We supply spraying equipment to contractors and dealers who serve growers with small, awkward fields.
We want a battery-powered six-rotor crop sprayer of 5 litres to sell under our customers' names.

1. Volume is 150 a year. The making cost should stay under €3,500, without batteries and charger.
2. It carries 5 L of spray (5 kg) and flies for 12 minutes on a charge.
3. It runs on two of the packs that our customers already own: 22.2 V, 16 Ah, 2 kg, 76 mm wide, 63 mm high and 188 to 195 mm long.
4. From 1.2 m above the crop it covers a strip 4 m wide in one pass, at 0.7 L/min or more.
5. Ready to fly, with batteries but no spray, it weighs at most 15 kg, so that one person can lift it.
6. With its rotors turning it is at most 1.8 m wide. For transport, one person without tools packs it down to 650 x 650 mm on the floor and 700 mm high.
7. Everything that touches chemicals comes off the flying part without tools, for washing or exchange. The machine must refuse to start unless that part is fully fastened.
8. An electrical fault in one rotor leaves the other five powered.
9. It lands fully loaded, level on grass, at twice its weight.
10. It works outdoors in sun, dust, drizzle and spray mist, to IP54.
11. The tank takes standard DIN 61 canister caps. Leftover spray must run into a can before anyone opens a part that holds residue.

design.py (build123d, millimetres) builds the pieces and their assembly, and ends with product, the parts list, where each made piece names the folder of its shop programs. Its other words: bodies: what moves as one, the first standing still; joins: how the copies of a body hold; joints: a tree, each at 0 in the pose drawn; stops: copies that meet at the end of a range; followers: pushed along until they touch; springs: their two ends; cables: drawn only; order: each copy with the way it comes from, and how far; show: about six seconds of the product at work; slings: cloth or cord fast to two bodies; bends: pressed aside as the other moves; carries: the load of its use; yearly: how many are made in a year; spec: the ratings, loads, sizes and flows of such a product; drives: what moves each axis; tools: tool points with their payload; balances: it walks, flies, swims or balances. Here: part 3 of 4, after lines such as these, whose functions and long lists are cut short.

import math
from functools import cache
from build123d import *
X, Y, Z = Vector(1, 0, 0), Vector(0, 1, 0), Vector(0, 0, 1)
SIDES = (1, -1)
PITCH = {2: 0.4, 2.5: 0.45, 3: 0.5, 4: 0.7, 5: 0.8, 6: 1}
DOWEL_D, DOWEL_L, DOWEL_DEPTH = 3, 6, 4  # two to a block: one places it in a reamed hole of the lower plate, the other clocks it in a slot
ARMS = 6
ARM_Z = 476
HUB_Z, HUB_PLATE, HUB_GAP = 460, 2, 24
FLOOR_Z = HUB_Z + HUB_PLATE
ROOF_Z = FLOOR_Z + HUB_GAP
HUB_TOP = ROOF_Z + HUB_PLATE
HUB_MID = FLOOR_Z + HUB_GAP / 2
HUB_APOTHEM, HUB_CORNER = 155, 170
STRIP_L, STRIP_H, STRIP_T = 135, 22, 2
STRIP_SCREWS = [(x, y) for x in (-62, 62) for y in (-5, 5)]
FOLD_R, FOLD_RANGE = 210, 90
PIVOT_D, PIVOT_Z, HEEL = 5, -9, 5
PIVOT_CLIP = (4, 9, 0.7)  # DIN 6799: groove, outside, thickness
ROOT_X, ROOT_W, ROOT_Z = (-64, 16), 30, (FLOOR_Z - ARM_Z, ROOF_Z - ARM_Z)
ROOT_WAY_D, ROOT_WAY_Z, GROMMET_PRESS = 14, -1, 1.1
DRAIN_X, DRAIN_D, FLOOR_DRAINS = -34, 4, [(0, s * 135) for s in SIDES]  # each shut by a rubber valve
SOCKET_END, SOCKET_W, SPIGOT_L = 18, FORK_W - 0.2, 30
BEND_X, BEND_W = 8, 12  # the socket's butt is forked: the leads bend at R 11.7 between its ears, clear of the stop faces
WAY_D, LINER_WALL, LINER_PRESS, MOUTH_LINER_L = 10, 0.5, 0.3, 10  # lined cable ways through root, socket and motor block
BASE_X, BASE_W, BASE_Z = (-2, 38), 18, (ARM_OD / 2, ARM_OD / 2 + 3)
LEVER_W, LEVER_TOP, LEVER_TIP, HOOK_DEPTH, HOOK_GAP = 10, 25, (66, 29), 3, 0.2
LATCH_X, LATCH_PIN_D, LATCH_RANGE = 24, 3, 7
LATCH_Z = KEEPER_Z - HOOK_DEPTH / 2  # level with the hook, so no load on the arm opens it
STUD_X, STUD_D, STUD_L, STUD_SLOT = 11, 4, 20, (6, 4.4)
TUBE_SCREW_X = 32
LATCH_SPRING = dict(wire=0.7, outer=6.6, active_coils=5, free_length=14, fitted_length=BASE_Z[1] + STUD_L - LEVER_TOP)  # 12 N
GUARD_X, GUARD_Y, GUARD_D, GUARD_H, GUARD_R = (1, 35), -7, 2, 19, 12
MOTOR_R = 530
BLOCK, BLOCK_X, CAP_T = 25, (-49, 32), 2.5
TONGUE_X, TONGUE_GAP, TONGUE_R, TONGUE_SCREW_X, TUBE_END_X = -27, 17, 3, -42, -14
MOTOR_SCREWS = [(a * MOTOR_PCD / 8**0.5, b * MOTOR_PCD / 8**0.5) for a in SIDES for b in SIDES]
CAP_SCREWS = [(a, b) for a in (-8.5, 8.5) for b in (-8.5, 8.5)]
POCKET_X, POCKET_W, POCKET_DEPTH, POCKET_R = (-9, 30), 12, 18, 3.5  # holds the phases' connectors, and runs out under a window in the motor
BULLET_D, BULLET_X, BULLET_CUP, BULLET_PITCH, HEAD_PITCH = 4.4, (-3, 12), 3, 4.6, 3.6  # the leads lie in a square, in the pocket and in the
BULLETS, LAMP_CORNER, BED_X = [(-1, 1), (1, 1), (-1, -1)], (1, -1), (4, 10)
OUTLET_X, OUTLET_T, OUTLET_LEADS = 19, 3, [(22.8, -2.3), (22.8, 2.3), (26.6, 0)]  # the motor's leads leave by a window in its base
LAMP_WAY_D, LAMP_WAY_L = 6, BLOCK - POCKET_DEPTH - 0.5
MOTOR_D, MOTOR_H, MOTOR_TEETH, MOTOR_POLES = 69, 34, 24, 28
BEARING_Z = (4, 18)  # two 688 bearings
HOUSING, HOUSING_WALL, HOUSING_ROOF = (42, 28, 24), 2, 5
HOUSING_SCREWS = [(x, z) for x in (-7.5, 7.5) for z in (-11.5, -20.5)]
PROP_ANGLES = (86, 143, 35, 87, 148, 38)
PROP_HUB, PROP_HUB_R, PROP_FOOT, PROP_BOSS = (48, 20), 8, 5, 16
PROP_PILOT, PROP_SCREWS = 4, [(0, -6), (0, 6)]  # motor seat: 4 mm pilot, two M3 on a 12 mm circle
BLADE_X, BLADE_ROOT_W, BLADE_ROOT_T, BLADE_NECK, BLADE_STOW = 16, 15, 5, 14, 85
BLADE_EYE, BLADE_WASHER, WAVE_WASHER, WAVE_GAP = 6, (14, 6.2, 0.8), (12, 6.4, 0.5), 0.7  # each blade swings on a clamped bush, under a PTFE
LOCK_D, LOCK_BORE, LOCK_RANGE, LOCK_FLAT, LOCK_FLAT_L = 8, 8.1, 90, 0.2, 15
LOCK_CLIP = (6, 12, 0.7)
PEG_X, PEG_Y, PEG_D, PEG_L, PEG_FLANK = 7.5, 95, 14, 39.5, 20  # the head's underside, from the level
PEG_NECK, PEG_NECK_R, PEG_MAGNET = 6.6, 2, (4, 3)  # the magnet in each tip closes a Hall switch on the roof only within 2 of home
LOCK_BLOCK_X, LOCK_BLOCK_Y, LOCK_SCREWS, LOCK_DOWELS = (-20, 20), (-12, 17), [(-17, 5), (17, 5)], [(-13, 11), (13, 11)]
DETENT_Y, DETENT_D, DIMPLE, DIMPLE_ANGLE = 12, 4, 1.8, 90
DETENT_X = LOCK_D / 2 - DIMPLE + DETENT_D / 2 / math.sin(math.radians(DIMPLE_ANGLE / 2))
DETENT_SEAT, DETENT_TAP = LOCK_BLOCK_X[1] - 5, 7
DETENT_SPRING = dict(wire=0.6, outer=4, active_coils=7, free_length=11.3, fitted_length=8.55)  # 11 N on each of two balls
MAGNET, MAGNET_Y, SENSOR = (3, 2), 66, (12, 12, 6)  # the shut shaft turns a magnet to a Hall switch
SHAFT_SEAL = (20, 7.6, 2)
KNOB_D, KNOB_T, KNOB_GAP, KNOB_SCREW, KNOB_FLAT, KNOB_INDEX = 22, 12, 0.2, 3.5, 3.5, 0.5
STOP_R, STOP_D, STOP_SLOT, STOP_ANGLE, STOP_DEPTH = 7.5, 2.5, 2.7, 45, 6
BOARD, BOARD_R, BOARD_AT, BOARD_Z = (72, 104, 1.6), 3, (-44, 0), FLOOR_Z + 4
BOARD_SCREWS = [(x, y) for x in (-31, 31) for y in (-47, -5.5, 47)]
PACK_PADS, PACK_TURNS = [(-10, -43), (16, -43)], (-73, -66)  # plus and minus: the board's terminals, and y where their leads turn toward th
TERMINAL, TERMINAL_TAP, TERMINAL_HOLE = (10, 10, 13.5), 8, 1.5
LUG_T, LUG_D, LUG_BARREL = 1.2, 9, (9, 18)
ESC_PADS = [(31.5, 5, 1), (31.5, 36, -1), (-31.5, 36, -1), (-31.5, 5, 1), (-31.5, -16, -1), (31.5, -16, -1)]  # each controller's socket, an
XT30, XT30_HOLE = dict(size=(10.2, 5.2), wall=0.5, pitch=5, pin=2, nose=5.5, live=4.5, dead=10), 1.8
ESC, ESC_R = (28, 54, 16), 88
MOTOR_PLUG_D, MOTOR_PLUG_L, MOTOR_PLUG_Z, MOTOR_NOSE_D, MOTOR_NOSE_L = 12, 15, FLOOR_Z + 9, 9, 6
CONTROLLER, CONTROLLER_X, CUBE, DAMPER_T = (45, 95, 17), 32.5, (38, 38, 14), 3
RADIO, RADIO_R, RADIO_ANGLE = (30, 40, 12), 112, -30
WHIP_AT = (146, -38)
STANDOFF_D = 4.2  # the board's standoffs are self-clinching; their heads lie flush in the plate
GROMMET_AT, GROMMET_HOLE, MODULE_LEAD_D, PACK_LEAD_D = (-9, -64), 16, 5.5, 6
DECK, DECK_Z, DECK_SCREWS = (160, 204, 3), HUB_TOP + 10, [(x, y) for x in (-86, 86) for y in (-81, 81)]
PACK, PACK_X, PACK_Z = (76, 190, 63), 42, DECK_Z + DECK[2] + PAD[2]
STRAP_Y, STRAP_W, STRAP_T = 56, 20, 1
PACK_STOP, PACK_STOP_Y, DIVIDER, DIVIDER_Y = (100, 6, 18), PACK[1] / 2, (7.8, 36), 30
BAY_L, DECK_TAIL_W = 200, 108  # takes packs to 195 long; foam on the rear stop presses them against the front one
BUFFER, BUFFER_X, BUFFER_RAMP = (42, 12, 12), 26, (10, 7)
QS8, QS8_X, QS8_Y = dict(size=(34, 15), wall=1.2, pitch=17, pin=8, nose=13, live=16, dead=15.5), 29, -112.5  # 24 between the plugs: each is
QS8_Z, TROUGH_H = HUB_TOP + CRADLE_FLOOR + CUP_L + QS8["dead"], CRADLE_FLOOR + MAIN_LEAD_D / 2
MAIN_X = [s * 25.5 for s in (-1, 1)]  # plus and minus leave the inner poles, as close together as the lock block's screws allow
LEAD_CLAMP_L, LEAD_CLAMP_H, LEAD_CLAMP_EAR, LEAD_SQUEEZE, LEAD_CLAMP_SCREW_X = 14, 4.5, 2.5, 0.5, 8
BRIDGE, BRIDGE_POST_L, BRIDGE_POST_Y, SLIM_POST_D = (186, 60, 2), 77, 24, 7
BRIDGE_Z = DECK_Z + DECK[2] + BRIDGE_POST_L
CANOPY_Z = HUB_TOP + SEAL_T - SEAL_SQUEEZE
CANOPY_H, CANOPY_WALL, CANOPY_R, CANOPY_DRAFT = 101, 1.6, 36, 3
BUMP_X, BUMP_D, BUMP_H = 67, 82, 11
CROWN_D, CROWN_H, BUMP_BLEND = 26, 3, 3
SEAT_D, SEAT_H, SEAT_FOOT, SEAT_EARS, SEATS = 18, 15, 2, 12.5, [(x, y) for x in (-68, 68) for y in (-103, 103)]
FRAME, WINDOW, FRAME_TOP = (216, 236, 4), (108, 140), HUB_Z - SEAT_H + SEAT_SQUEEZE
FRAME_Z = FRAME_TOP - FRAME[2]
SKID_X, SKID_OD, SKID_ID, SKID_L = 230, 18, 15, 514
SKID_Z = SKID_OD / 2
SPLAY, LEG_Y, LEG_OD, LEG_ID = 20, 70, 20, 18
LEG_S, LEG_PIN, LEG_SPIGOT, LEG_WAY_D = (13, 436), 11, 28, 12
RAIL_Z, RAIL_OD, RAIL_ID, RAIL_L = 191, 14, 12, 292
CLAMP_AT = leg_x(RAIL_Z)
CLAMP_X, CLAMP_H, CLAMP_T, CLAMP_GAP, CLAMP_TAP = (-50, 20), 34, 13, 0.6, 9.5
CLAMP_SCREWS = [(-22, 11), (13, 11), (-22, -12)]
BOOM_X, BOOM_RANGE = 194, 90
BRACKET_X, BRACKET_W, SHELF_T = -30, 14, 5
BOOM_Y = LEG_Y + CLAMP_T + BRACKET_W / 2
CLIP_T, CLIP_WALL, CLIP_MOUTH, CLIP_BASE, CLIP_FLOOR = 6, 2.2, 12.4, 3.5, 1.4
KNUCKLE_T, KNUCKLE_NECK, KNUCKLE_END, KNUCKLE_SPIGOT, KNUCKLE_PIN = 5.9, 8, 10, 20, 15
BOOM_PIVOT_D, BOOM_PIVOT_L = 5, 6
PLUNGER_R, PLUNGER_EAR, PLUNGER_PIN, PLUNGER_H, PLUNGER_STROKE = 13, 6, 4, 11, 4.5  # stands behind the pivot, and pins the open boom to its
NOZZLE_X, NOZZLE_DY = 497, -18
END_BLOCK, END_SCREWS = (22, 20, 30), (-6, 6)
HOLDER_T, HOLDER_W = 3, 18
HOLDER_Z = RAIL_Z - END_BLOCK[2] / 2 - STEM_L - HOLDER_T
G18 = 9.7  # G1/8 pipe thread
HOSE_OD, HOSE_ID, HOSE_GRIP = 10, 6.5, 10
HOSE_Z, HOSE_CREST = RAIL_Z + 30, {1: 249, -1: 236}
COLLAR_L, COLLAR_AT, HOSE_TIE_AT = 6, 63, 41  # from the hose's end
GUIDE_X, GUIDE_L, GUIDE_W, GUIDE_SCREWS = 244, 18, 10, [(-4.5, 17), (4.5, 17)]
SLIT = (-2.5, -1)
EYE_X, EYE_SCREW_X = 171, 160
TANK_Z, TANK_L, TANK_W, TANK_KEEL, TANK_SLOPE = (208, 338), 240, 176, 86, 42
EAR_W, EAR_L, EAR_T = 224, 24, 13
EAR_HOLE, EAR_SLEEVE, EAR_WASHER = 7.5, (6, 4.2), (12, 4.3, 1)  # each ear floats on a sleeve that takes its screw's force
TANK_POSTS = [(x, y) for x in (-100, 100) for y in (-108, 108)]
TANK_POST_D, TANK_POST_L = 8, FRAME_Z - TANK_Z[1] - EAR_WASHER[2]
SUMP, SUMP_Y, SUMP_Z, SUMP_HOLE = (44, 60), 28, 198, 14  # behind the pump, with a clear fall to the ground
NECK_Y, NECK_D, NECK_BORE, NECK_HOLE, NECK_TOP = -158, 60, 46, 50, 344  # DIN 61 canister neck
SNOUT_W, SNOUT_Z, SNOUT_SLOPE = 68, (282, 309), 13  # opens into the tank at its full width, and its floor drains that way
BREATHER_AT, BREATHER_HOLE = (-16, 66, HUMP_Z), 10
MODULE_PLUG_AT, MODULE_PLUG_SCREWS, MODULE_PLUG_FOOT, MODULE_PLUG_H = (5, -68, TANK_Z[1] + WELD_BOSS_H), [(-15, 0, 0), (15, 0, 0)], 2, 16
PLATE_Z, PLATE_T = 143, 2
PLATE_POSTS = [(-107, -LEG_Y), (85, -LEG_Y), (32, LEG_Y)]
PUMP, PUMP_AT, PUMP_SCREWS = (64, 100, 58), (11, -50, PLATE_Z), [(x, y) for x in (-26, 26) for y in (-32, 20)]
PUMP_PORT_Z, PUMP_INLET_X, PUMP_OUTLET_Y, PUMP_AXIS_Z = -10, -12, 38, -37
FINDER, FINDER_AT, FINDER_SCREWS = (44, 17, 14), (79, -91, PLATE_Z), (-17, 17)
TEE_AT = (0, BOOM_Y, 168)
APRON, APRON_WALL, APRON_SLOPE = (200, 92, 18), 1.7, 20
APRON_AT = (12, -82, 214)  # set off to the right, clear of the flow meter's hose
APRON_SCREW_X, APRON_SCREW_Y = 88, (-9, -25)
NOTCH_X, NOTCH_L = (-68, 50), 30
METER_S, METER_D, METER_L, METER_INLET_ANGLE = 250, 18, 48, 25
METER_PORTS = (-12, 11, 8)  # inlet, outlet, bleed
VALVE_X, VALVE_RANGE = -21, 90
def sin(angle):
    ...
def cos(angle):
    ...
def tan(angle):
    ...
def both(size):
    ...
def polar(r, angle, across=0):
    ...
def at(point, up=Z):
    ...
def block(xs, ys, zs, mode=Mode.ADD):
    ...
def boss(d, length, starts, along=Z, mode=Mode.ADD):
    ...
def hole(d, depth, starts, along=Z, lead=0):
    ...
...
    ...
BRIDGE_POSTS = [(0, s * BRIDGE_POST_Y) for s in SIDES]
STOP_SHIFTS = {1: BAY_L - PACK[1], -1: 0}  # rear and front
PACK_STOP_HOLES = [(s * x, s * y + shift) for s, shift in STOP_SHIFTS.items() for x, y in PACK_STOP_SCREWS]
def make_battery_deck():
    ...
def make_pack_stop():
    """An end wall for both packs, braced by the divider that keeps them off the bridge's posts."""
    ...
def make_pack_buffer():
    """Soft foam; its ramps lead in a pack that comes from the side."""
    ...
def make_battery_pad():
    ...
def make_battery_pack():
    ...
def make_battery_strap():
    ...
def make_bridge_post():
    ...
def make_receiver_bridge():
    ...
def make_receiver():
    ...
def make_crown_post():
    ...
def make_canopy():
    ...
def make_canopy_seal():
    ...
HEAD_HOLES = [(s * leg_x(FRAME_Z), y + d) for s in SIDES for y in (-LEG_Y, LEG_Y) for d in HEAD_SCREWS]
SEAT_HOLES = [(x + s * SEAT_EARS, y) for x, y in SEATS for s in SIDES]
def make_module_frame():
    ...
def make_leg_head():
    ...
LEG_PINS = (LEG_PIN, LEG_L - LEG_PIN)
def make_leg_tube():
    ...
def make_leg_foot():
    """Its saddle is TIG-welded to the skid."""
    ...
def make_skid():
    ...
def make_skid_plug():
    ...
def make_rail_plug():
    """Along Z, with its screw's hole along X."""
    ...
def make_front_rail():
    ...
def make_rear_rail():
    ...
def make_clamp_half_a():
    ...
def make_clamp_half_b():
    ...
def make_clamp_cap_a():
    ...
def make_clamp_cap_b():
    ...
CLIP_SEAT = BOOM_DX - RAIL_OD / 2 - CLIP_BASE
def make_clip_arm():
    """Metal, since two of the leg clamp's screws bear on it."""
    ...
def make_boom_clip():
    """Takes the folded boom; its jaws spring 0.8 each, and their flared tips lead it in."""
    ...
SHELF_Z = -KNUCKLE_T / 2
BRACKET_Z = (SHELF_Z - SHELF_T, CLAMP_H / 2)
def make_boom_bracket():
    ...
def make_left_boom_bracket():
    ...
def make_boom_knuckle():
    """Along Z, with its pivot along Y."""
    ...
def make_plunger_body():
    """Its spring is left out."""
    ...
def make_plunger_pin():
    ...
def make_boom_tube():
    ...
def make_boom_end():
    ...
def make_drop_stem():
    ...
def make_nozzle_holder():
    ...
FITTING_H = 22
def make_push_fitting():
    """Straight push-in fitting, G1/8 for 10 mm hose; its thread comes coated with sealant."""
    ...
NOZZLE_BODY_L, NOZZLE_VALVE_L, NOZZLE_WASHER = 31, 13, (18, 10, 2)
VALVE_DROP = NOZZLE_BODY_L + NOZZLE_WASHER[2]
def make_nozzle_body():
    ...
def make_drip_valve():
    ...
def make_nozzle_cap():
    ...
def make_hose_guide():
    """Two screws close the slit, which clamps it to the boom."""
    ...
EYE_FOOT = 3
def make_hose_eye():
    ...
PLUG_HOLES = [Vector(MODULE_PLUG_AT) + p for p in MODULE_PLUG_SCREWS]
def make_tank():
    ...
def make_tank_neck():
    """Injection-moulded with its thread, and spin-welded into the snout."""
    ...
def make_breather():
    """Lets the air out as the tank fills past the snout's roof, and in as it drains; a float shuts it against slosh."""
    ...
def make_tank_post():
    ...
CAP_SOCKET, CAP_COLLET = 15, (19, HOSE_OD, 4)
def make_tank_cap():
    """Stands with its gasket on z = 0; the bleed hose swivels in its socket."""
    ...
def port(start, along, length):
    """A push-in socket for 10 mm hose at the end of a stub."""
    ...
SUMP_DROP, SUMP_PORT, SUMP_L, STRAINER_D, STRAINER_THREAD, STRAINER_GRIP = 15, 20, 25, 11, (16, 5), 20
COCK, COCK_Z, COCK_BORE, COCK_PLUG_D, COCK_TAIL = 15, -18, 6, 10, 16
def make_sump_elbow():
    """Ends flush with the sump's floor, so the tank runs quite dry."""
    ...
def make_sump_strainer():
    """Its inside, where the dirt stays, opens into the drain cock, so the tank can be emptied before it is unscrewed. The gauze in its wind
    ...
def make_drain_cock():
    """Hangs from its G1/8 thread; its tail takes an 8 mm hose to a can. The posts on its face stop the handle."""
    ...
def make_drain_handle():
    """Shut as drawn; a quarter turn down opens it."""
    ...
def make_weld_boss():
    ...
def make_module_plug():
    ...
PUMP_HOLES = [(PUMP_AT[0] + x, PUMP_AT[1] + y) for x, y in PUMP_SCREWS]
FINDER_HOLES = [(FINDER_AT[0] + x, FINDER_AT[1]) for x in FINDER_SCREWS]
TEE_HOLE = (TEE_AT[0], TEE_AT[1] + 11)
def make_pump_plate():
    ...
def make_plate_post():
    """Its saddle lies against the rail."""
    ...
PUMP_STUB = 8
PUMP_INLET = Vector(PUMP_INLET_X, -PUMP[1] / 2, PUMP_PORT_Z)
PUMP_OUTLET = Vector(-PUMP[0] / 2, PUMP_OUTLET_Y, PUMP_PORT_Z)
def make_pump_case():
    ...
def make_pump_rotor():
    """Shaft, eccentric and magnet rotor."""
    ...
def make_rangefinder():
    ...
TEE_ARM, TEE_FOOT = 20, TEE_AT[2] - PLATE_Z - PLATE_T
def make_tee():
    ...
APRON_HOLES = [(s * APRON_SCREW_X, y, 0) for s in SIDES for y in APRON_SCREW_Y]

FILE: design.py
def apron_body(inset, below=0, behind=0):
    """The apron's outside, or with inset its inside; it is open below and behind."""
    w, length, high = APRON
    x, y, low = w / 2 - inset, inset - length, high + below
    lean = below * tan(5)
    with BuildPart() as part:
        extrude(outline([(-x - lean, 40), (-x - lean, y - lean, 18 - inset + lean), (x + lean, y - lean, 18 - inset + lean), (x + lean, 40)], Plane.XY.offset(-low)), low - inset, dir=Z, taper=5)
        fillet(part.edges().group_by(Axis.Z)[-1].sort_by(Axis.Y)[:-1], 5 - inset)
        split(bisect_by=Plane.XZ.offset(-behind), keep=Keep.TOP)
        dish = outline([(-22, -44, 8), (-48, -78, 8), (48, -78, 8), (22, -44, 8)], Plane.XY.offset(-1.5 - inset))
        extrude(dish, 3, dir=Z, taper=-60, mode=Mode.SUBTRACT)
    return part.part


def apron_notch():
    return outline([(NOTCH_X[0], 10), (NOTCH_X[0], -NOTCH_L, 5), (NOTCH_X[1], -NOTCH_L, 5), (NOTCH_X[1], 10)])


def make_apron():
    with BuildPart() as part:
        add(apron_body(0))
        add(apron_body(APRON_WALL, 1, 1), mode=Mode.SUBTRACT)
        extrude(apron_notch(), 2 * APRON_WALL, dir=-Z, mode=Mode.SUBTRACT)
        hole(TAPPING_CLEAR, APRON_WALL, APRON_HOLES, -Z)
    return part.part


APRON_PLACE = Pos(*APRON_AT) * Rot(APRON_SLOPE, 0, 0)
APRON_UP = Vector(0, -sin(APRON_SLOPE), cos(APRON_SLOPE))
PINCH_Z = -13


def make_apron_bracket():
    """Clamps on the front rail."""
    seat = lambda y, z=0: (APRON_PLACE * Pos(0, y, z - APRON_WALL)).position - Vector(APRON_AT[0], -LEG_Y, RAIL_Z)
    corners = [seat(-3), seat(-31), seat(-31, -8), Vector(0, -8, -6), Vector(0, 0, 9)]
    with BuildPart() as part:
        extrude(outline([(p.Y, p.Z) for p in corners], Plane.YZ), GUIDE_W / 2, both=True)
        boss(RAIL_OD + 6, GUIDE_W, [(-GUIDE_W / 2, 0, 0)], X)
        block(both(GUIDE_W), both(GUIDE_W), (PINCH_Z - 4, 0))
        hole(RAIL_OD + 0.1, GUIDE_W, [(-GUIDE_W / 2, 0, 0)], X)
        block(both(GUIDE_W), SLIT, (PINCH_Z - 4, 0), Mode.SUBTRACT)
        hole(TAPPING_PILOT, GUIDE_W, [(0, -GUIDE_W / 2, PINCH_Z)], Y)
        hole(TAPPING_CLEAR, 3.5, [(0, -GUIDE_W / 2, PINCH_Z)], Y)
        hole(TAPPING_PILOT, 9, [seat(y) for y in APRON_SCREW_Y], -APRON_UP)
    return part.part


METER_Y = -(LEG_OD + METER_D) / 2
METER_WAY = Vector(-cos(METER_INLET_ANGLE), sin(METER_INLET_ANGLE), 0)
METER_STUB, BLEED_STUB = 20, 12


def make_flow_meter():
    inlet, outlet, bleed = METER_PORTS
    with BuildPart() as part:
        boss(METER_D, METER_L, [(0, 0, -METER_L / 2)])
        port((0, 0, inlet), METER_WAY, METER_STUB)
        port((0, 0, outlet), X, METER_STUB)
        boss(HOSE_OD + 3, BLEED_STUB, [(0, 0, bleed)], -X)
        hole(G18, 6, [(-BLEED_STUB, 0, bleed)], X)
        hole(8, METER_L - 12, [(0, 0, 6 - METER_L / 2)])
        for z, way in ((inlet, METER_WAY), (outlet, X), (bleed, -X)):
            hole(HOSE_ID, METER_STUB, [(0, 0, z)], way)
    return part.part


BAND_W, BAND_T = 5, 0.6


def make_band():
    with BuildPart() as part:
        for grow, mode in ((BAND_T, Mode.ADD), (0, Mode.SUBTRACT)):
            lean = math.degrees(math.asin((LEG_OD - METER_D) / 2 / METER_Y))
            a, b = LEG_OD / 2 + grow, METER_D / 2 + grow
            with BuildSketch():
                with BuildLine():
                    (ax, ay), (bx, by) = polar(a, lean), polar(b, lean)
                    ThreePointArc((ax, ay), (0, a), (-ax, ay))
                    Line((-ax, ay), (-bx, METER_Y + by))
                    ThreePointArc((-bx, METER_Y + by), (0, METER_Y - b), (bx, METER_Y + by))
                    Line((bx, METER_Y + by), (ax, ay))
                make_face()
            extrude(amount=BAND_W / 2, both=True, mode=mode)
    return part.part


VALVE_PORT = 22


def make_valve_body():
    """Angle cock: in from +x, out upward. The posts on its face stop the handle."""
    stub = -VALVE_X - BLEED_STUB
    with BuildPart() as part:
        block((-7.5, stub), both(15), both(15))
        boss(G18, 5, [(stub, 0, 0)], X)
        port((0, 0, 0), Z, VALVE_PORT)
        hole(4, stub + 5, [(0, 0, 0)], X)
        hole(4, VALVE_PORT, [(0, 0, 0)])
        hole(9, 12.5, [(0, -7.5, 0)], Y)
        block((3, 6), (-10, -7.5), (4, 7))
        block((-7, -4), (-10, -7.5), (-6, -3))
    return part.part


def make_valve_plug():
    """Shut as drawn: its elbow passage looks at the inlet and down. A quarter turn brings it to inlet and outlet."""
    with BuildPart() as part:
        boss(9, 12.5, [(0, -7.5, 0)], Y)
        block(both(6), (-10.5, -7.5), (-3, 9))
        block(both(12), (-14, -10.5), (-7, 9))
        hole(4, 5, [(0, 0, 0)], X)
        hole(4, 7, [(0, 0, 2)], -Z)
    return part.part


def bends(points, radius):
    """Rounds each corner of a run of points, as far as its straights allow: start, end and both directions of each arc."""
    points = [Vector(p) for p in points]
    runs = [b - a for a, b in zip(points, points[1:])]
    ways = [r.normalized() for r in runs]
    turns = [0, *[tan(a.get_angle(b) / 2) for a, b in zip(ways, ways[1:])], 0]
    room = [0.98 * r.length / max(a + b, 1e-6) for r, a, b in zip(runs, turns, turns[1:])]
    reach = [turns[k + 1] * min(radius, room[k], room[k + 1]) for k in range(len(runs) - 1)]
    return [(p - a * t, p + b * t, a, b) for p, a, b, t in zip(points[1:], ways, ways[1:], reach)]


def hose_path(start, leaving, points, end, arriving):
    """Between two push-in sockets, given by their mouths and the straight run from each."""
    last = Vector(start) - leaving.normalized() * HOSE_GRIP
    with BuildLine() as path:
        for a, b, heading, _ in bends([start, Vector(start) + leaving, *points, Vector(end) - arriving, end], 300):
            Line(last, a)
            TangentArc(a, b, tangent=heading)
            last = b
        Line(last, Vector(end) + arriving.normalized() * HOSE_GRIP)
    return path.wire()


def make_hose(*run):
    """Soft polyurethane hose 10 x 6.5, which bends to a radius of 20."""
    path = hose_path(*run)
    with BuildPart() as part:
        with BuildSketch(Plane(path @ 0, z_dir=path % 0)):
            Circle(HOSE_OD / 2)
            Circle(HOSE_ID / 2, mode=Mode.SUBTRACT)
        sweep(path=path)
    return part.part


def leg(side, y):
    """A leg's frame: z up the leg from the skid's axis."""
    return Pos(side * SKID_X, y, SKID_Z) * Rot(0, -side * SPLAY, 0)


def spot(place, *point):
    return (place * Pos(*point)).position


def way(place, direction):
    return spot(place, *direction) - place.position


METER = leg(-1, -LEG_Y) * Pos(0, METER_Y, METER_S)
VALVE = METER * Pos(VALVE_X, 0, METER_PORTS[2])
PUMP_IN = Vector(PUMP_AT) + PUMP_INLET - Y * PUMP_STUB
PUMP_OUT = Vector(PUMP_AT) + PUMP_OUTLET - X * PUMP_STUB


def make_suction_hose():
    """Falls all the way from the sump to the pump."""
    return make_hose((0, SUMP_Y - SUMP_PORT, SUMP_Z - SUMP_DROP), Y * -20, [(-32, -138, 167)], PUMP_IN, Y * 30)


def make_pressure_hose():
    inlet = spot(METER, *(METER_WAY * METER_STUB + Z * METER_PORTS[0]))
    return make_hose(PUMP_OUT, X * -50, [(-165, 4, 133), (-172, -24, 180), (-178, -36, 238)], inlet, way(METER, METER_WAY) * -18)


def make_feed_hose():
    outlet = spot(METER, METER_STUB, 0, METER_PORTS[1])
    return make_hose(outlet, way(METER, X) * 10, [(-66, -70, 214), (-44, -30, 186), (-44, 33, 168)], Vector(TEE_AT) - Y * TEE_ARM, Y * 17)


def make_bleed_hose():
    return make_hose(spot(VALVE, 0, 0, VALVE_PORT), way(VALVE, Z) * 40, [(-110, -82, 385), (-90, -92, 432), (-34, -106, 432)], (0, NECK_Y, NECK_TOP + CAP_SOCKET), Z * -42)


def boom_run(side):
    points = [(side * x, y, z) for x, y, z in [(88, BOOM_Y, 212), (130, BOOM_Y, HOSE_Z), (300, BOOM_Y, HOSE_Z), (405, BOOM_Y - 4, HOSE_CREST[side]), (470, BOOM_Y + NOZZLE_DY, 212)]]
    return Vector(TEE_AT) + X * side * TEE_ARM, X * side * 20, points, (side * NOZZLE_X, BOOM_Y + NOZZLE_DY, HOLDER_Z + HOLDER_T + FITTING_H), Z * -22


def make_right_hose():
    return make_hose(*boom_run(1))


def make_left_hose():
    return make_hose(*boom_run(-1))


def on_hose(side, from_end):
    path = hose_path(*boom_run(side))
    there = 1 - from_end / path.length
    return at(path @ there, path % there) * Pos(0, 0, -COLLAR_L / 2)


# ================================================================ places
EVERY = range(ARMS)
FOLDS = [Rot(0, 0, 60 * k) * Pos(FOLD_R, 0, ARM_Z) for k in EVERY]
HEADS = [Rot(0, 0, 60 * k) * Pos(MOTOR_R, 0, ARM_Z) for k in EVERY]
MOTORS = [head * Pos(0, 0, BLOCK / 2) for head in HEADS]
PROPS = [motor * Pos(0, 0, MOTOR_H) * Rot(0, 0, PROP_ANGLES[k] - 60 * k) for k, motor in enumerate(MOTORS)]
BLADES = [[prop * Rot(0, 0, turn) * Pos(BLADE_X, 0, PROP_FOOT + BLADE_ROOT_T / 2) for turn in (0, 180)] for prop in PROPS]
SIDE_ARMS, REAR_ARMS, FRONT_ARMS = (0, 3), (1, 2), (4, 5)
HOUSINGS = [Pos(side * MOTOR_R, 0, ARM_Z - BLOCK / 2) for side in SIDES]
STRIPS = [Rot(0, 0, 60 * k) * Pos(0, STRIP_T - HUB_APOTHEM, HUB_MID) * Rot(90, 0, 0) for k in EVERY]
ESCS = [Rot(0, 0, 60 * k) * Pos(ESC_R + ESC[0] / 2, 0, FLOOR_Z) for k in EVERY]
RADIO_PLACE = Rot(0, 0, RADIO_ANGLE) * Pos(RADIO_R, 0, FLOOR_Z)
LOCK = Pos(0, 0, HUB_MID) * Rot(-90, 0, 0)
KNOB = Pos(0, -HUB_APOTHEM - KNOB_GAP, HUB_MID) * Rot(90, 0, 0)
DETENT_AT = Vector(0, DETENT_Y - PEG_Y, HUB_MID)
SUPPLIES = [Pos(*on_board(x, y)) * Rot(180, 0, 0) * Rot(0, 0, 90 * s) * Pos(0, 0, -XT30["live"]) for x, y, s in ESC_PADS]
MOTOR_PLUGS = [Rot(0, 0, 60 * k) * Pos(ESC_R + ESC[0], 0, MOTOR_PLUG_Z) for k in EVERY]

PACK_PLUGS = [Pos(side * QS8_X, QS8_Y, QS8_Z) * Rot(0, 0, 180) for side in SIDES]
LUGS = [Pos(x, y, z + TERMINAL[2]) * Rot(0, 0, math.degrees(math.atan2(turn - y, pole - x))) for (x, y, z), pole, turn in zip([on_board(*pad) for pad in PACK_PADS], MAIN_X, PACK_TURNS)]
LEG_PLACES = [(side, y) for side in SIDES for y in (-LEG_Y, LEG_Y)]
LEGS = [leg(side, y) for side, y in LEG_PLACES]
HAND = {1: Rot(0, 0, 0), -1: Rot(0, 0, 180)}
CLAMPS = [Pos(side * CLAMP_AT, y, RAIL_Z) * HAND[side] for side, y in LEG_PLACES]
CLIPS = [Pos(side * CLAMP_AT, -LEG_Y - CLAMP_T - CLIP_T / 2, RAIL_Z) * HAND[side] for side in SIDES]
BOOMS = [Pos(side * BOOM_X, BOOM_Y, RAIL_Z) * HAND[side] for side in SIDES]
PLUNGERS = [Pos(side * BOOM_X, BOOM_Y + PLUNGER_R, RAIL_Z + KNUCKLE_T / 2) for side in SIDES]
NOZZLES = [Pos(side * NOZZLE_X, BOOM_Y + NOZZLE_DY, HOLDER_Z) for side in SIDES]
BRACKETS = [Pos(APRON_AT[0] + side * APRON_SCREW_X, -LEG_Y, RAIL_Z) for side in SIDES]
PLATE_TOP, EAR_SCREW_Z = PLATE_Z + PLATE_T, TANK_Z[1] - EAR_T - EAR_WASHER[2]
COCK_AT = Vector(0, SUMP_Y, SUMP_Z - SUMP_L - STRAINER_GRIP)
LAMP_PLUGS = [HOUSINGS[SIDE_ARMS.index(k)] * Pos(0, 0, SIDE_LAMP_TOP) if k in SIDE_ARMS else head * Pos(0, 0, -BLOCK / 2) for k, head in enumerate(HEADS)]
SOCKET_SCREW_Z = HUB_TOP + TROUGH_H + LEAD_CLAMP_EAR
CANOPY_TOP = CANOPY_Z + CANOPY_H + CROWN_H
LINERS = {"Root liner": (ROOT_WAY_D, MOUTH_LINER_L), "Fold liner": (WAY_D, SOCKET_END + SPIGOT_L - BEND_X), "Head liner": (WAY_D, POCKET_X[0] - TUBE_END_X),
          "Lamp liner": (LAMP_WAY_D, LAMP_WAY_L), "Side liner": (LAMP_WAY_D, LAMP_WAY_L + HOUSING_ROOF)}


def clamp_bolts(end, packing, rows):
    return [at((side * (CLAMP_AT + x), end * (LEG_Y + CLAMP_T + packing), RAIL_Z + z), Y * end) for side in SIDES for x, z in rows]


if __name__ == "__main__":
    button = {(m, length): make_button_screw(m, length) for m, length in ((2.5, 5), (2.5, 6), (2.5, 8), (3, 6), (3, 8), (3, 10), (3, 12), (3, 14), (3, 20), (4, 10), (4, 12), (4, 20), (5, 8))}
    cap = {length: make_cap_screw(3, length) for length in (10, 20, 25, 30, 35)}
    root_block, edge_strip, socket, pivot_pin, pivot_clip = make_root_block(), make_edge_strip(), make_arm_socket(), make_pivot_pin(), make_e_clip(*PIVOT_CLIP)
    arm_tube, latch_base, lever, stud, guard = make_arm_tube(), make_latch_base(), make_latch_lever(), make_shoulder_screw(STUD_D, STUD_L, 3, 7), make_latch_guard()
    latch_spring, latch_pin, sunk = make_spring(**LATCH_SPRING), make_dowel(LATCH_PIN_D, BASE_W), make_sunk_screw(3, 8)
    motor_block, end_cap, housing, side_lamp, lamp = make_motor_block(), make_end_cap(), make_lamp_housing(), make_side_lamp(), make_lamp()
    stator, winding, bell, inner_ring, outer_ring = make_motor_stator(), make_motor_winding(), make_motor_bell(), make_tube(10.6, 8, 5), make_tube(16, 10.66, 5)
    prop_hub, prop_cap, blade_ccw, blade_cw = make_prop_hub(), make_prop_cap(), make_blade_ccw(), make_blade_cw()
    bush, blade_washer, wave_washer, blade_screw, blade_nut = make_blade_bush(), make_tube(*BLADE_WASHER), make_tube(*WAVE_WASHER), make_sunk_screw(4, 20), make_lock_nut(4)
    heat_sink, peg, seat, esc, dowel = make_heat_sink(), make_lock_peg(), make_seat(), make_speed_controller(), make_dowel(DOWEL_D, DOWEL_L)
    brake, root_grommet, strip_seal, drain_valve = make_fold_brake(), make_root_grommet(), make_strip_seal(), make_drain_valve()
    phase_connector, connector_bed, phase_grommet, lamp_plug = make_phase_connector(), make_connector_bed(), make_phase_grommet(), make_lamp_plug()
    peg_magnet, sensor, lead_clamp, buffer = make_dowel(*PEG_MAGNET), make_case(SENSOR, 2), make_lead_clamp(), make_pack_buffer()
    nozzle_washer = make_tube(*NOZZLE_WASHER)
    ball, detent_spring, detent_screw = make_ball(), make_spring(**DETENT_SPRING), make_set_screw(5, 5)
    terminal, lug, supply_socket, supply_plug, motor_plug = make_terminal(), make_lug(), make_supply_socket(), make_pin_half(**XT30), make_motor_plug()
    board_standoff, deck_standoff = make_tube(STANDOFF_D, 3, BOARD_Z - HUB_Z), make_spacer(DECK_Z - HUB_TOP)
    pad, pack, strap, pack_stop, pack_socket, pack_plug = make_battery_pad(), make_battery_pack(), make_battery_strap(), make_pack_stop(), make_pack_socket(), make_live_half(**QS8)
    bridge_post, receiver, tank_post, plate_post = make_bridge_post(), make_receiver(), make_tank_post(), make_plate_post()
    leg_head, leg_tube, foot, skid, skid_plug = make_leg_head(), make_leg_tube(), make_leg_foot(), make_skid(), make_skid_plug()
    half_a, half_b, cap_a, cap_b = make_clamp_half_a(), make_clamp_half_b(), make_clamp_cap_a(), make_clamp_cap_b()
    clip_arm, clip, jaw_screw, plunger_body, plunger_pin = make_clip_arm(), make_boom_clip(), make_cap_screw(2, 8), make_plunger_body(), make_plunger_pin()
    knuckle, boom_tube, boom_end, stem, holder = make_boom_knuckle(), make_boom_tube(), make_boom_end(), make_drop_stem(), make_nozzle_holder()
    boom_screw, guide, eye, apron_bracket, band = make_shoulder_screw(BOOM_PIVOT_D - 0.04, BOOM_PIVOT_L, 4, SHELF_T + 1), make_hose_guide(), make_hose_eye(), make_apron_bracket(), make_band()
    fitting, nozzle_body, drip_valve, nozzle_cap = make_push_fitting(), make_nozzle_body(), make_drip_valve(), make_nozzle_cap()
    tapping, short_tapping, washer, weld_boss = make_tapping_screw(9.5), make_tapping_screw(6.5), make_tube(*EAR_WASHER), make_weld_boss()
    root_liner, fold_liner, head_liner, lamp_liner, side_liner = (make_liner(*size) for size in LINERS.values())
    hose_collar, sleeve, rail_plug, lock_nut = make_tube(HOSE_OD + 3, HOSE_OD + 0.1, COLLAR_L), make_tube(*EAR_SLEEVE, EAR_T), make_rail_plug(), make_lock_nut(3)
    assembly = Compound(children=[
        Pos(0, 0, FRAME_Z) * make_module_frame(),  # Module frame-1
        *[Pos(x, y, FRAME_TOP) * seat for x, y in SEATS],  # Seat
        *[Pos(x, y, FRAME_TOP) * peg for x, y in PEGS],  # Lock peg
        *[Pos(x, y, FRAME_TOP + PEG_L - PEG_POCKET) * peg_magnet for x, y in PEGS],  # Peg magnet
        *[at((x, y, FRAME_Z), -Z) * button[3, 12] for x, y in SEAT_HOLES],  # Seat screw
        *[Pos(x, y, FRAME_TOP + SEAT_FOOT) * lock_nut for x, y in SEAT_HOLES],  # Seat nut
        *[at((x, y, FRAME_Z), -Z) * washer for x, y in PEGS],  # Peg washer
        *[at((x, y, FRAME_Z - EAR_WASHER[2]), -Z) * button[4, 10] for x, y in PEGS],  # Peg screw
        *[place * Pos(0, 0, LEG_S[1]) * HAND[-side] * leg_head for place, (side, _) in zip(LEGS, LEG_PLACES)],  # Leg head
        *[Pos(x, y, FRAME_TOP) * button[4, 12] for x, y in HEAD_HOLES + TANK_POSTS],  # Frame screw
        *[place * Pos(0, 0, LEG_S[0]) * leg_tube for place in LEGS],  # Leg tube
        *[place * foot for place in LEGS],  # Leg foot
        *[place * at((0, -LEG_OD / 2, LEG_S[0] + z), -Y) * button[3, 20] for z in LEG_PINS for place in LEGS],  # Leg screw
        *[at((side * SKID_X, -SKID_L / 2, SKID_Z), Y) * skid for side in SIDES],  # Skid
        *[at((side * SKID_X, end * SKID_L / 2, SKID_Z), end * Y) * skid_plug for end in SIDES for side in SIDES],  # Skid plug
        *[Pos(x, y, FRAME_Z - TANK_POST_L) * tank_post for x, y in TANK_POSTS],  # Tank post
        make_tank(),  # Tank-1
        *[Pos(x, y, TANK_Z[1] - EAR_T) * sleeve for x, y in TANK_POSTS],  # Tank sleeve
        *[Pos(x, y, z) * washer for z in (TANK_Z[1], EAR_SCREW_Z) for x, y in TANK_POSTS],  # Tank washer
        *[at((x, y, EAR_SCREW_Z), -Z) * button[4, 20] for x, y in TANK_POSTS],  # Tank screw
        Pos(*BREATHER_AT) * make_breather(),  # Breather-1
        Pos(0, NECK_Y, SNOUT_Z[1]) * make_tank_neck(),  # Tank neck-1
        Pos(0, NECK_Y, NECK_TOP) * make_tank_cap(),  # Tank cap-1
        Pos(0, NECK_Y, NECK_TOP + CAP_SOCKET - CAP_COLLET[2]) * make_tube(*CAP_COLLET),  # Cap collet-1
        Pos(0, SUMP_Y, SUMP_Z) * make_sump_elbow(),  # Sump elbow-1
        Pos(0, SUMP_Y, SUMP_Z - SUMP_L) * make_sump_strainer(),  # Sump strainer-1
        Pos(COCK_AT) * make_drain_cock(),  # Drain cock-1
        Pos(COCK_AT + Z * COCK_Z) * make_drain_handle(),  # Drain handle-1
        *[Pos(p) * weld_boss for p in PLUG_HOLES],  # Weld boss
        Pos(*MODULE_PLUG_AT) * make_module_plug(),  # Module plug-1
        *[Pos(p + Z * MODULE_PLUG_FOOT) * short_tapping for p in PLUG_HOLES],  # Plug screw
        *[CLAMPS[k] * half_a for k in (1, 2)],  # Clamp half A
        *[CLAMPS[k] * half_b for k in (0, 3)],  # Clamp half B
        *[CLAMPS[k] * cap_a for k in (0, 3)],  # Clamp cap A
        *[CLAMPS[k] * cap_b for k in (1, 2)],  # Clamp cap B
        Pos(0, -LEG_Y, RAIL_Z) * make_front_rail(),  # Front rail-1
        Pos(0, LEG_Y, RAIL_Z) * make_rear_rail(),  # Rear rail-1
        *[Pos(x, y, RAIL_Z) * Rot(0, 90, 0) * rail_plug for x, y in PLATE_POSTS],  # Rail plug
        *[place * clip_arm for place in CLIPS],  # Clip arm
        *[place * clip for place in CLIPS],  # Boom clip
        *[place * at((CLIP_SEAT + CLIP_FLOOR, 0, 0), X) * jaw_screw for place in CLIPS],  # Jaw screw
        Pos(CLAMP_AT, BOOM_Y, RAIL_Z) * make_boom_bracket(),  # Boom bracket-1
        Pos(-CLAMP_AT, BOOM_Y, RAIL_Z) * HAND[-1] * make_left_boom_bracket(),  # Left boom bracket-1
        *[place * cap[20] for end in (-1, 1) for place in clamp_bolts(end, 0, CLAMP_SCREWS[2:])],  # Clamp screw
        *[place * cap[25] for place in clamp_bolts(-1, CLIP_T, CLAMP_SCREWS[:2])],  # Clip screw
        *[place * cap[35] for place in clamp_bolts(1, BRACKET_W, CLAMP_SCREWS[:2])],  # Bracket screw
        *[Pos(x, y, PLATE_TOP) * plate_post for x, y in PLATE_POSTS],  # Plate post
        *[Pos(x, y, RAIL_Z + RAIL_OD / 2) * button[3, 20] for x, y in PLATE_POSTS],  # Rail screw
        Pos(0, 0, PLATE_Z) * make_pump_plate(),  # Pump plate-1
        *[at((x, y, PLATE_Z), -Z) * button[3, 8] for x, y in PLATE_POSTS + [TEE_HOLE]],  # Plate screw
        Pos(*PUMP_AT) * make_pump_case(),  # Pump case-1
        Pos(*PUMP_AT) * Pos(0, 0, PUMP_AXIS_Z) * make_pump_rotor(),  # Pump rotor-1
        Pos(*FINDER_AT) * make_rangefinder(),  # Rangefinder-1
        *[Pos(x, y, PLATE_TOP) * button[3, 8] for x, y in PUMP_HOLES + FINDER_HOLES],  # Pump screw
        Pos(*TEE_AT) * make_tee(),  # Tee-1
        *[place * apron_bracket for place in BRACKETS],  # Apron bracket
        *[place * at((0, -GUIDE_W / 2, PINCH_Z), -Y) * tapping for place in BRACKETS],  # Pinch screw
        APRON_PLACE * make_apron(),  # Apron-1
        *[APRON_PLACE * Pos(*p) * short_tapping for p in APRON_HOLES],  # Apron screw
        METER * make_flow_meter(),  # Flow meter-1
        *[leg(-1, -LEG_Y) * Pos(0, 0, METER_S + end * (METER_L - BAND_W) / 2) * band for end in SIDES],  # Band
        VALVE * make_valve_body(),  # Valve body-1
        VALVE * make_valve_plug(),  # Valve plug-1
        *[Pos(side * EYE_X, BOOM_Y, RAIL_Z + BRACKET_Z[1]) * HAND[side] * eye for side in SIDES],  # Hose eye
        *[Pos(side * EYE_SCREW_X, BOOM_Y, RAIL_Z + BRACKET_Z[1] + EYE_FOOT) * button[3, 8] for side in SIDES],  # Eye screw
        *[Location(Plane((side * BOOM_X, BOOM_Y, RAIL_Z), x_dir=Y, z_dir=side * X)) * knuckle for side in SIDES],  # Boom knuckle
        *[place * Pos(0, 0, SHELF_Z) * boom_screw for place in BOOMS],  # Boom screw
        *[place * plunger_body for place in PLUNGERS],  # Plunger body
        *[place * plunger_pin for place in PLUNGERS],  # Plunger pin
        *[place * Pos(KNUCKLE_END, 0, 0) * boom_tube for place in BOOMS],  # Boom tube
        *[place * Pos(KNUCKLE_PIN, 0, RAIL_OD / 2) * button[3, 20] for place in BOOMS],  # Knuckle screw
        *[Pos(side * GUIDE_X, BOOM_Y, RAIL_Z) * guide for side in SIDES],  # Hose guide
        *[at((side * GUIDE_X + x, BOOM_Y - GUIDE_W / 2, RAIL_Z + z), -Y) * tapping for side in SIDES for x, z in GUIDE_SCREWS],  # Guide screw
        *[Pos(side * NOZZLE_X, BOOM_Y, RAIL_Z) * boom_end for side in SIDES],  # Boom end
        *[Pos(side * NOZZLE_X + x, BOOM_Y, RAIL_Z + END_BLOCK[2] / 2) * cap[10] for side in SIDES for x in END_SCREWS],  # End screw
        *[Pos(side * NOZZLE_X, BOOM_Y, HOLDER_Z + HOLDER_T) * stem for side in SIDES],  # Drop stem
        *[Pos(side * NOZZLE_X, BOOM_Y, HOLDER_Z) * holder for side in SIDES],  # Nozzle holder
        *[at((side * NOZZLE_X, BOOM_Y, HOLDER_Z), -Z) * button[4, 10] for side in SIDES],  # Holder screw
        *[place * Pos(0, 0, HOLDER_T) * fitting for place in NOZZLES],  # Hose fitting
        *[place * nozzle_body for place in NOZZLES],  # Nozzle body
        *[place * Pos(0, 0, -VALVE_DROP) * nozzle_washer for place in NOZZLES],  # Nozzle washer
        *[place * Pos(0, 0, -VALVE_DROP) * drip_valve for place in NOZZLES],  # Drip valve
        *[place * Pos(0, 0, -VALVE_DROP - NOZZLE_VALVE_L) * nozzle_cap for place in NOZZLES],  # Nozzle cap
        make_suction_hose(),  # Suction hose-1
        make_pressure_hose(),  # Pressure hose-1
        make_feed_hose(),  # Feed hose-1
        make_bleed_hose(),  # Bleed hose-1
        make_right_hose(),  # Right hose-1
        make_left_hose(),  # Left hose-1
        *[on_hose(side, COLLAR_AT) * hose_collar for side in SIDES],  # Hose collar
        *[on_hose(side, HOSE_TIE_AT) * hose_collar for side in SIDES],  # Hose tie
        Pos(0, 0, HUB_Z) * make_lower_plate(),  # Lower plate-1
        *[place * root_block for place in FOLDS],  # Root block
        *[place * at((ROOT_X[0], 0, ROOT_WAY_Z), X) * root_liner for place in FOLDS],  # Root liner
        *[place * root_grommet for place in FOLDS],  # Root grommet
        *[place * drain_valve for place in [fold * Pos(DRAIN_X, 0, ROOT_Z[0]) for fold in FOLDS[1:]] + [Pos(x, y, HUB_Z) for x, y in FLOOR_DRAINS]],  # Drain valve
        Pos(0, -PEG_Y, HUB_MID) * make_lock_block(),  # Lock block-1
        Pos(0, PEG_Y, HUB_MID) * make_rear_lock_block(),  # Rear lock block-1
        *[Pos(x, y, HUB_Z) * dowel for x, y in DOWELS],  # Dowel
        *[at((x, y, HUB_Z), -Z) * button[3, 8] for x, y in ROOT_HOLES + LOCK_HOLES],  # Lower screw
        STRIPS[0] * make_front_strip(),  # Front strip-1
        *[place * edge_strip for place in STRIPS[1:]],  # Edge strip
        *[place * HAND[side] * strip_seal for place in STRIPS for side in SIDES],  # Strip seal
        STRIPS[0] * Pos(0, 0, -SHAFT_SEAL[2]) * make_tube(*SHAFT_SEAL),  # Shaft seal-1
        *[place * Pos(x, y, STRIP_T) * button[2.5, 8] for place in STRIPS for x, y in STRIP_SCREWS],  # Strip screw
        LOCK * make_lock_shaft(),  # Lock shaft-1
        LOCK * Pos(0, 0, LOCK_GROOVE + 0.05) * make_e_clip(*LOCK_CLIP),  # Lock clip-1
        KNOB * make_lock_knob(),  # Lock knob-1
        KNOB * at((0, -KNOB_FLAT - 6, KNOB_SCREW), -Y) * make_set_screw(3, 6),  # Knob screw-1
        KNOB * Pos(*polar(STOP_R, STOP_ANGLE), STOP_DEPTH - 8) * make_dowel(STOP_D, 8),  # Stop pin-1
        LOCK * at((0, LOCK_D / 2 - MAGNET_DEPTH, MAGNET_Y), Y) * make_dowel(*MAGNET),  # Lock magnet-1
        Pos(0, MAGNET_Y, FLOOR_Z) * sensor,  # Lock sensor-1
        *[Pos(x, y, HUB_TOP) * sensor for x, y in PEGS],  # Peg sensor
        *[Pos(DETENT_AT + X * side * DETENT_X) * ball for side in SIDES],  # Detent ball
        *[at(DETENT_AT + X * side * DETENT_SEAT, X * -side) * detent_spring for side in SIDES],  # Detent spring
        *[at(DETENT_AT + X * side * LOCK_BLOCK_X[1], X * side) * detent_screw for side in SIDES],  # Detent screw
        *[Pos(x, y, HUB_Z) * board_standoff for x, y in BOARD_STANDOFFS],  # Board standoff
        Pos(*BOARD_AT, BOARD_Z) * make_power_board(),  # Power board-1
        *[Pos(*on_board(x, y)) * button[3, 6] for x, y in BOARD_SCREWS],  # Board screw
        *[Pos(*on_board(x, y)) * terminal for x, y in PACK_PADS],  # Board terminal
        *[place * lug for place in LUGS],  # Cable lug
        *[place * Pos(0, 0, LUG_T) * button[5, 8] for place in LUGS],  # Lug screw
        *[place * supply_socket for place in SUPPLIES],  # Supply socket
        *[place * supply_plug for place in SUPPLIES],  # Supply plug
        Pos(*GROMMET_AT, HUB_Z) * make_grommet(),  # Grommet-1
        *[place * esc for place in ESCS],  # Speed controller
        *[place * motor_plug for place in MOTOR_PLUGS],  # Motor plug
        Pos(CONTROLLER_X, 0, FLOOR_Z) * make_damper(),  # Damper pad-1
        Pos(CONTROLLER_X, 0, FLOOR_Z + DAMPER_T) * make_flight_controller(),  # Flight controller-1
        RADIO_PLACE * make_case(RADIO, 2),  # Radio-1
        FOLDS[0] * Pos(DRAIN_X, 0, ROOT_Z[0]) * make_antenna(8, 42, 20, ROOT_WAY_Z - ROOT_WAY_D / 2 - ROOT_Z[0]),  # Telemetry antenna-1
        Pos(*WHIP_AT, HUB_Z) * make_antenna(4, 42, -32, HUB_PLATE),  # Control antenna-1
        Pos(0, 0, ROOF_Z) * make_upper_plate(),  # Upper plate-1
        *[Pos(x, y, HUB_TOP) * button[3, 8] for x, y in ROOT_HOLES + LOCK_HOLES],  # Upper screw
        *[FOLDS[k] * Pos(0, 0, ROOT_Z[1]) * heat_sink for k in SIDE_ARMS],  # Heat sink
        *[Pos(x, y, HUB_TOP) * deck_standoff for x, y in DECK_SCREWS],  # Deck standoff
        *[at((x, y, ROOF_Z), -Z) * button[3, 6] for x, y in DECK_SCREWS],  # Standoff screw
        Pos(0, QS8_Y, HUB_TOP) * make_socket_cradle(),  # Socket cradle-1
        *[place * pack_socket for place in PACK_PLUGS],  # Pack socket
        *[Pos(side * MAIN_X[1], QS8_Y + LEAD_CLAMP_Y, HUB_TOP + TROUGH_H) * HAND[side] * lead_clamp for side in SIDES],  # Lead clamp
        *[Pos(x, y, SOCKET_SCREW_Z) * button[3, 14] for x, y in SOCKET_HOLES],  # Socket screw
        *[at((x, y, ROOF_Z), -Z) * lock_nut for x, y in SOCKET_HOLES],  # Socket nut
        *[place * pack_plug for place in PACK_PLUGS],  # Pack plug
        Pos(0, 0, DECK_Z) * make_battery_deck(),  # Battery deck-1
        *[Pos(x, y, DECK_Z + DECK[2]) * button[3, 8] for x, y in DECK_SCREWS],  # Deck screw
        *[Pos(side * PACK_X, 0, DECK_Z + DECK[2]) * pad for side in SIDES],  # Battery pad
        *[Pos(0, shift, DECK_Z + DECK[2]) * HAND[side] * pack_stop for side, shift in STOP_SHIFTS.items()],  # Pack stop
        *[Pos(side * BUFFER_X, BAY_L - PACK_STOP_Y, DECK_Z + DECK[2] + PACK_STOP[2] - BUFFER[2]) * buffer for side in SIDES],  # Pack buffer
        *[at((x, y, DECK_Z), -Z) * tapping for x, y in PACK_STOP_HOLES],  # Stop screw
        *[Pos(side * PACK_X, 0, PACK_Z) * pack for side in SIDES],  # Battery pack
        *[Pos(0, end * STRAP_Y, DECK_Z) * strap for end in SIDES],  # Battery strap

        *[Pos(x, y, DECK_Z + DECK[2]) * bridge_post for x, y in BRIDGE_POSTS],  # Bridge post
        *[place * button[3, 10] for place in [at((x, y, DECK_Z), -Z) for x, y in BRIDGE_POSTS] + [Pos(x, y, BRIDGE_Z + BRIDGE[2]) for x, y in BRIDGE_POSTS]],  # Bridge screw
        Pos(0, 0, BRIDGE_Z) * make_receiver_bridge(),  # Receiver bridge-1
        *[Pos(side * BUMP_X, 0, BRIDGE_Z + BRIDGE[2]) * receiver for side in SIDES],  # Satellite receiver
        Pos(0, 0, BRIDGE_Z + BRIDGE[2]) * make_crown_post(),  # Crown post-1
        at((0, 0, BRIDGE_Z), -Z) * make_button_screw(4, 8),  # Crown screw-1
        Pos(0, 0, HUB_TOP) * make_canopy_seal(),  # Canopy seal-1
        Pos(0, 0, CANOPY_Z) * make_canopy(),  # Canopy-1
        Pos(0, 0, CANOPY_TOP) * make_tube(8, 4, 1.2),  # Canopy washer-1
        Pos(0, 0, CANOPY_TOP + 1) * make_thumb_screw(8, 5, 7, 1, 8.5),  # Canopy screw-1
        *[place * at((0, -ROOT_W / 2, PIVOT_Z), Y) * pivot_pin for place in FOLDS],  # Pivot pin
        *[place * Pos(0, PIVOT_GROOVE + 0.05 - ROOT_W / 2, PIVOT_Z) * Rot(-90, 0, 0) * pivot_clip for place in FOLDS],  # Pivot clip
        *[place * socket for place in FOLDS],  # Arm socket
        *[place * at(floor, s * Y) * brake for place in FOLDS for floor, s in zip(BRAKES, SIDES)],  # Fold brake
        *[place * at((BEND_X, 0, 0), X) * fold_liner for place in FOLDS],  # Fold liner
        *[place * Pos(SOCKET_END, 0, 0) * arm_tube for place in FOLDS],  # Arm tube
        *[place * latch_base for place in FOLDS],  # Latch base
        *[place * Pos(TUBE_SCREW_X, 0, BASE_Z[1]) * sunk for place in FOLDS],  # Latch screw
        *[place * lever for place in FOLDS],  # Latch lever
        *[place * at((LATCH_X, -BASE_W / 2, LATCH_Z), Y) * latch_pin for place in FOLDS],  # Latch pin
        *[place * Pos(STUD_X, 0, LEVER_TOP) * latch_spring for place in FOLDS],  # Latch spring
        *[place * Pos(STUD_X, 0, BASE_Z[1]) * stud for place in FOLDS],  # Latch stud
        *[place * Pos(GUARD_X[0], GUARD_Y, BASE_Z[0]) * guard for place in FOLDS],  # Latch guard
        *[place * motor_block for place in HEADS],  # Motor block
        *[place * at((TUBE_END_X, 0, 0), X) * head_liner for place in HEADS],  # Head liner
        *[place * Pos(0, y * BULLET_PITCH / 2, z * BULLET_PITCH / 2) * phase_connector for place in HEADS for y, z in BULLETS],  # Phase connector
        *[place * connector_bed for place in HEADS],  # Connector bed
        *[place * Pos(0, 0, -OUTLET_T) * phase_grommet for place in MOTORS],  # Phase grommet
        *[place * lamp_plug for place in LAMP_PLUGS],  # Lamp plug
        *[place * Pos(TONGUE_SCREW_X, 0, BLOCK / 2) * button[2.5, 5] for place in HEADS],  # Tube screw
        *[place * Pos(BLOCK_X[1], 0, 0) * Rot(0, 90, 0) * end_cap for place in HEADS],  # End cap
        *[place * at((BLOCK_X[1] + CAP_T, y, z), X) * button[2.5, 8] for place in HEADS for y, z in CAP_SCREWS],  # Cap screw
        *[place * housing for place in HOUSINGS],  # Lamp housing
        *[place * Pos(0, 0, -HOUSING_ROOF) * side_liner for place in HOUSINGS],  # Side liner
        *[HEADS[k] * Pos(0, 0, -BLOCK / 2) * lamp_liner for k in REAR_ARMS + FRONT_ARMS],  # Lamp liner
        *[place * side_lamp for place in HOUSINGS],  # Side lamp
        *[place * at((x, -HOUSING[1] / 2, z), -Y) * button[2.5, 6] for place in HOUSINGS for x, z in HOUSING_SCREWS],  # Lamp screw
        *[HEADS[k] * Pos(0, 0, -BLOCK / 2) * lamp for k in REAR_ARMS],  # Rear lamp
        *[HEADS[k] * Pos(0, 0, -BLOCK / 2) * lamp for k in FRONT_ARMS],  # Front lamp
        *[HEADS[k] * at((x, y, -BLOCK / 2), -Z) * cap[30] for k in REAR_ARMS + FRONT_ARMS for x, y in MOTOR_SCREWS],  # Motor screw
        *[place * at((x, y, -HOUSING_ROOF), -Z) * cap[35] for place in HOUSINGS for x, y in MOTOR_SCREWS],  # Side motor screw
        *[place * stator for place in MOTORS],  # Motor stator
        *[place * winding for place in MOTORS],  # Motor winding
        *[place * Pos(0, 0, z) * outer_ring for place in MOTORS for z in BEARING_Z],  # Motor outer ring
        *[place * Pos(0, 0, z) * inner_ring for place in MOTORS for z in BEARING_Z],  # Motor inner ring
        *[place * Pos(0, 0, -MOTOR_H) * bell for place in PROPS],  # Motor bell
        *[place * prop_hub for place in PROPS],  # Propeller hub
        *[place * Pos(0, 0, PROP_TOP) * prop_cap for place in PROPS[0::2]],  # Propeller cap CCW
        *[place * Pos(0, 0, PROP_TOP) * prop_cap for place in PROPS[1::2]],  # Propeller cap CW
        *[place * Pos(x, y, PROP_TOP + CAP_T) * button[3, 20] for place in PROPS for x, y in PROP_SCREWS],  # Propeller screw
        *[place * at((x, y, 0), -Z) * blade_screw for place in PROPS for x, y in BLADE_PIVOTS],  # Blade screw
        *[place * Pos(x, y, PROP_FOOT) * bush for place in PROPS for x, y in BLADE_PIVOTS],  # Blade bush
        *[place * Pos(x, y, PROP_FOOT + BLADE_ROOT_T) * blade_washer for place in PROPS for x, y in BLADE_PIVOTS],  # Blade washer
        *[place * Pos(x, y, PROP_TOP - WAVE_GAP) * wave_washer for place in PROPS for x, y in BLADE_PIVOTS],  # Wave washer
        *[place * Pos(x, y, PROP_TOP + CAP_T) * blade_nut for place in PROPS for x, y in BLADE_PIVOTS],  # Blade nut
        *[place * blade_ccw for pair in BLADES[0::2] for place in pair],  # Blade CCW
        *[place * blade_cw for pair in BLADES[1::2] for place in pair],  # Blade CW
    ])


# ================================================================ product
def n(name, *numbers):
    return [f"{name}-{k}" for k in numbers]


def first(name, count):
    return n(name, *range(1, count + 1))


def share(name, k, each=1):
    """The copies of that name on arm or side k."""
    return n(name, *range(k * each + 1, (k + 1) * each + 1))


def made(name, material, finish, **more):
    return {name: {"folder": name.lower().replace(" ", "_"), "material": material, "finish": finish, **more}}


def bought(what, finish, grams=None, material=None, threads=None, **more):
    given = {"grams": grams, "material": material, "threads": threads}
    return {"bought": what, "finish": finish, **{key: value for key, value in given.items() if value}, **more}


def thread(d, start, along, length, male=False, pitch=None):
    return {"male": male, "d": d, "pitch": pitch or PITCH[d], "from": Vector(start), "to": Vector(start) + along * length}


def put(copies, direction=None, travel=40):
    copies = [copies] if isinstance(copies, str) else copies
    return {"put": copies, "from": Vector(direction), "travel": travel} if direction is not None else {"put": copies}


def laid(copies, how):
    return {"put": [copies] if isinstance(copies, str) else copies, "in_place": how}


def group(name, steps, direction, travel):
    return [{"group": name, "steps": steps}, put("@" + name, direction, travel)]


def lead(d, colour, *points):
    """A cable along straight runs and round bends. A name among the points sets the body that those after it ride on."""
    run, body = [], None
    for p in points:
        body = p if isinstance(p, str) else body
        run += [] if isinstance(p, str) else [(body, Vector(p))]
    through = [[run[0][0], run[0][1], (run[1][1] - run[0][1]).normalized()]]
    for (body, _), (a, b, into, out) in zip(run[1:], bends([p for _, p in run], 3.4 * d)):
        through += [[body, a, into]] if (a - through[-1][1]).length > 1.5 else []
        through += [[body, b, out]] if (b - a).length > 1.5 else []
    if (run[-1][1] - through[-1][1]).length < 1.5:
        through.pop()
    return {"d": d, "finish": colour + " rubber", "through": through + [[run[-1][0], run[-1][1], (run[-1][1] - run[-2][1]).normalized()]]}


ARCH_Z = HUB_TOP + 5.5


def arch(d, colour, start, end, *over):
    """A lead in the hub that rises from one terminal and comes down on another."""
    return lead(d, colour, "hub", start, *[(*tuple(p)[:2], ARCH_Z) for p in (start, *over, end)], end)


ALU, SHEET, STAINLESS = "aluminium 6061-T6", "aluminium 5052-H32", "stainless steel 303"
CARBON = "phenolic laminate"
SILVER, BLACK, WEAVE, DARK = "aluminium", "#19191b anodised aluminium", "#1c1c1e plastic", "blackened steel"
MOTOR = "outer-rotor brushless motor 6215, 170 rpm/V, 44.4 V, 1100 W, with two 688 bearings"
ROTOR_RPM = 6200  # full thrust, 56 N, takes 1.25 N m, 40 V and 21 A; the loaded hover 4,500 rpm; the motor's 1.7 N m holds to 5,000 rpm
PUMP_NAME = "diaphragm pump with brushless motor and driver, 44.4 V 25 W, 3.5 bar"
VALVE_NAME = "bleed cock G1/8 with push-in socket"
COCK_NAME = "drain cock G1/8 with hose tail"
CAP_NAME = "canister cap DIN 61 with gasket and push-in socket"
PLUNGER_NAME = "sprung index plunger M6 with 4 mm pin and knob"
HOSE = bought("soft polyurethane hose 10 x 6.5", "#dfe3e6 plastic", material="TPU")
PIPE_PITCH = 0.907

pieces = {
    **made("Module frame", CARBON, WEAVE), **made("Lock peg", "phosphor bronze", "bronze"),
    **made("Leg head", ALU, SILVER), **made("Leg tube", CARBON, WEAVE), **made("Leg foot", ALU, SILVER), **made("Skid", ALU, SILVER),
    **made("Tank post", ALU, SILVER), **made("Tank", "HDPE", "#e9e7e6 plastic"),
    **made("Clamp half A", ALU, BLACK), **made("Clamp half B", ALU, BLACK), **made("Clamp cap A", ALU, BLACK), **made("Clamp cap B", ALU, BLACK),
    **made("Front rail", CARBON, WEAVE), **made("Rear rail", CARBON, WEAVE), **made("Rail plug", ALU, SILVER),
    **made("Clip arm", ALU, BLACK), **made("Boom bracket", ALU, BLACK), **made("Left boom bracket", ALU, BLACK), **made("Plate post", ALU, SILVER), **made("Pump plate", CARBON, WEAVE),
    **made("Apron bracket", "PA12", "black plastic"), **made("Apron", "ASA", "white plastic"), **made("Hose eye", "PA12", "black plastic"),
    **made("Boom knuckle", ALU, SILVER), **made("Boom tube", CARBON, WEAVE), **made("Hose guide", "PA12", "black plastic"),
    **made("Boom end", ALU, SILVER, threads=[thread(6, (0, 0, -END_BLOCK[2] / 2), Z, (END_BLOCK[2] - RAIL_OD) / 2, pitch=1)]),
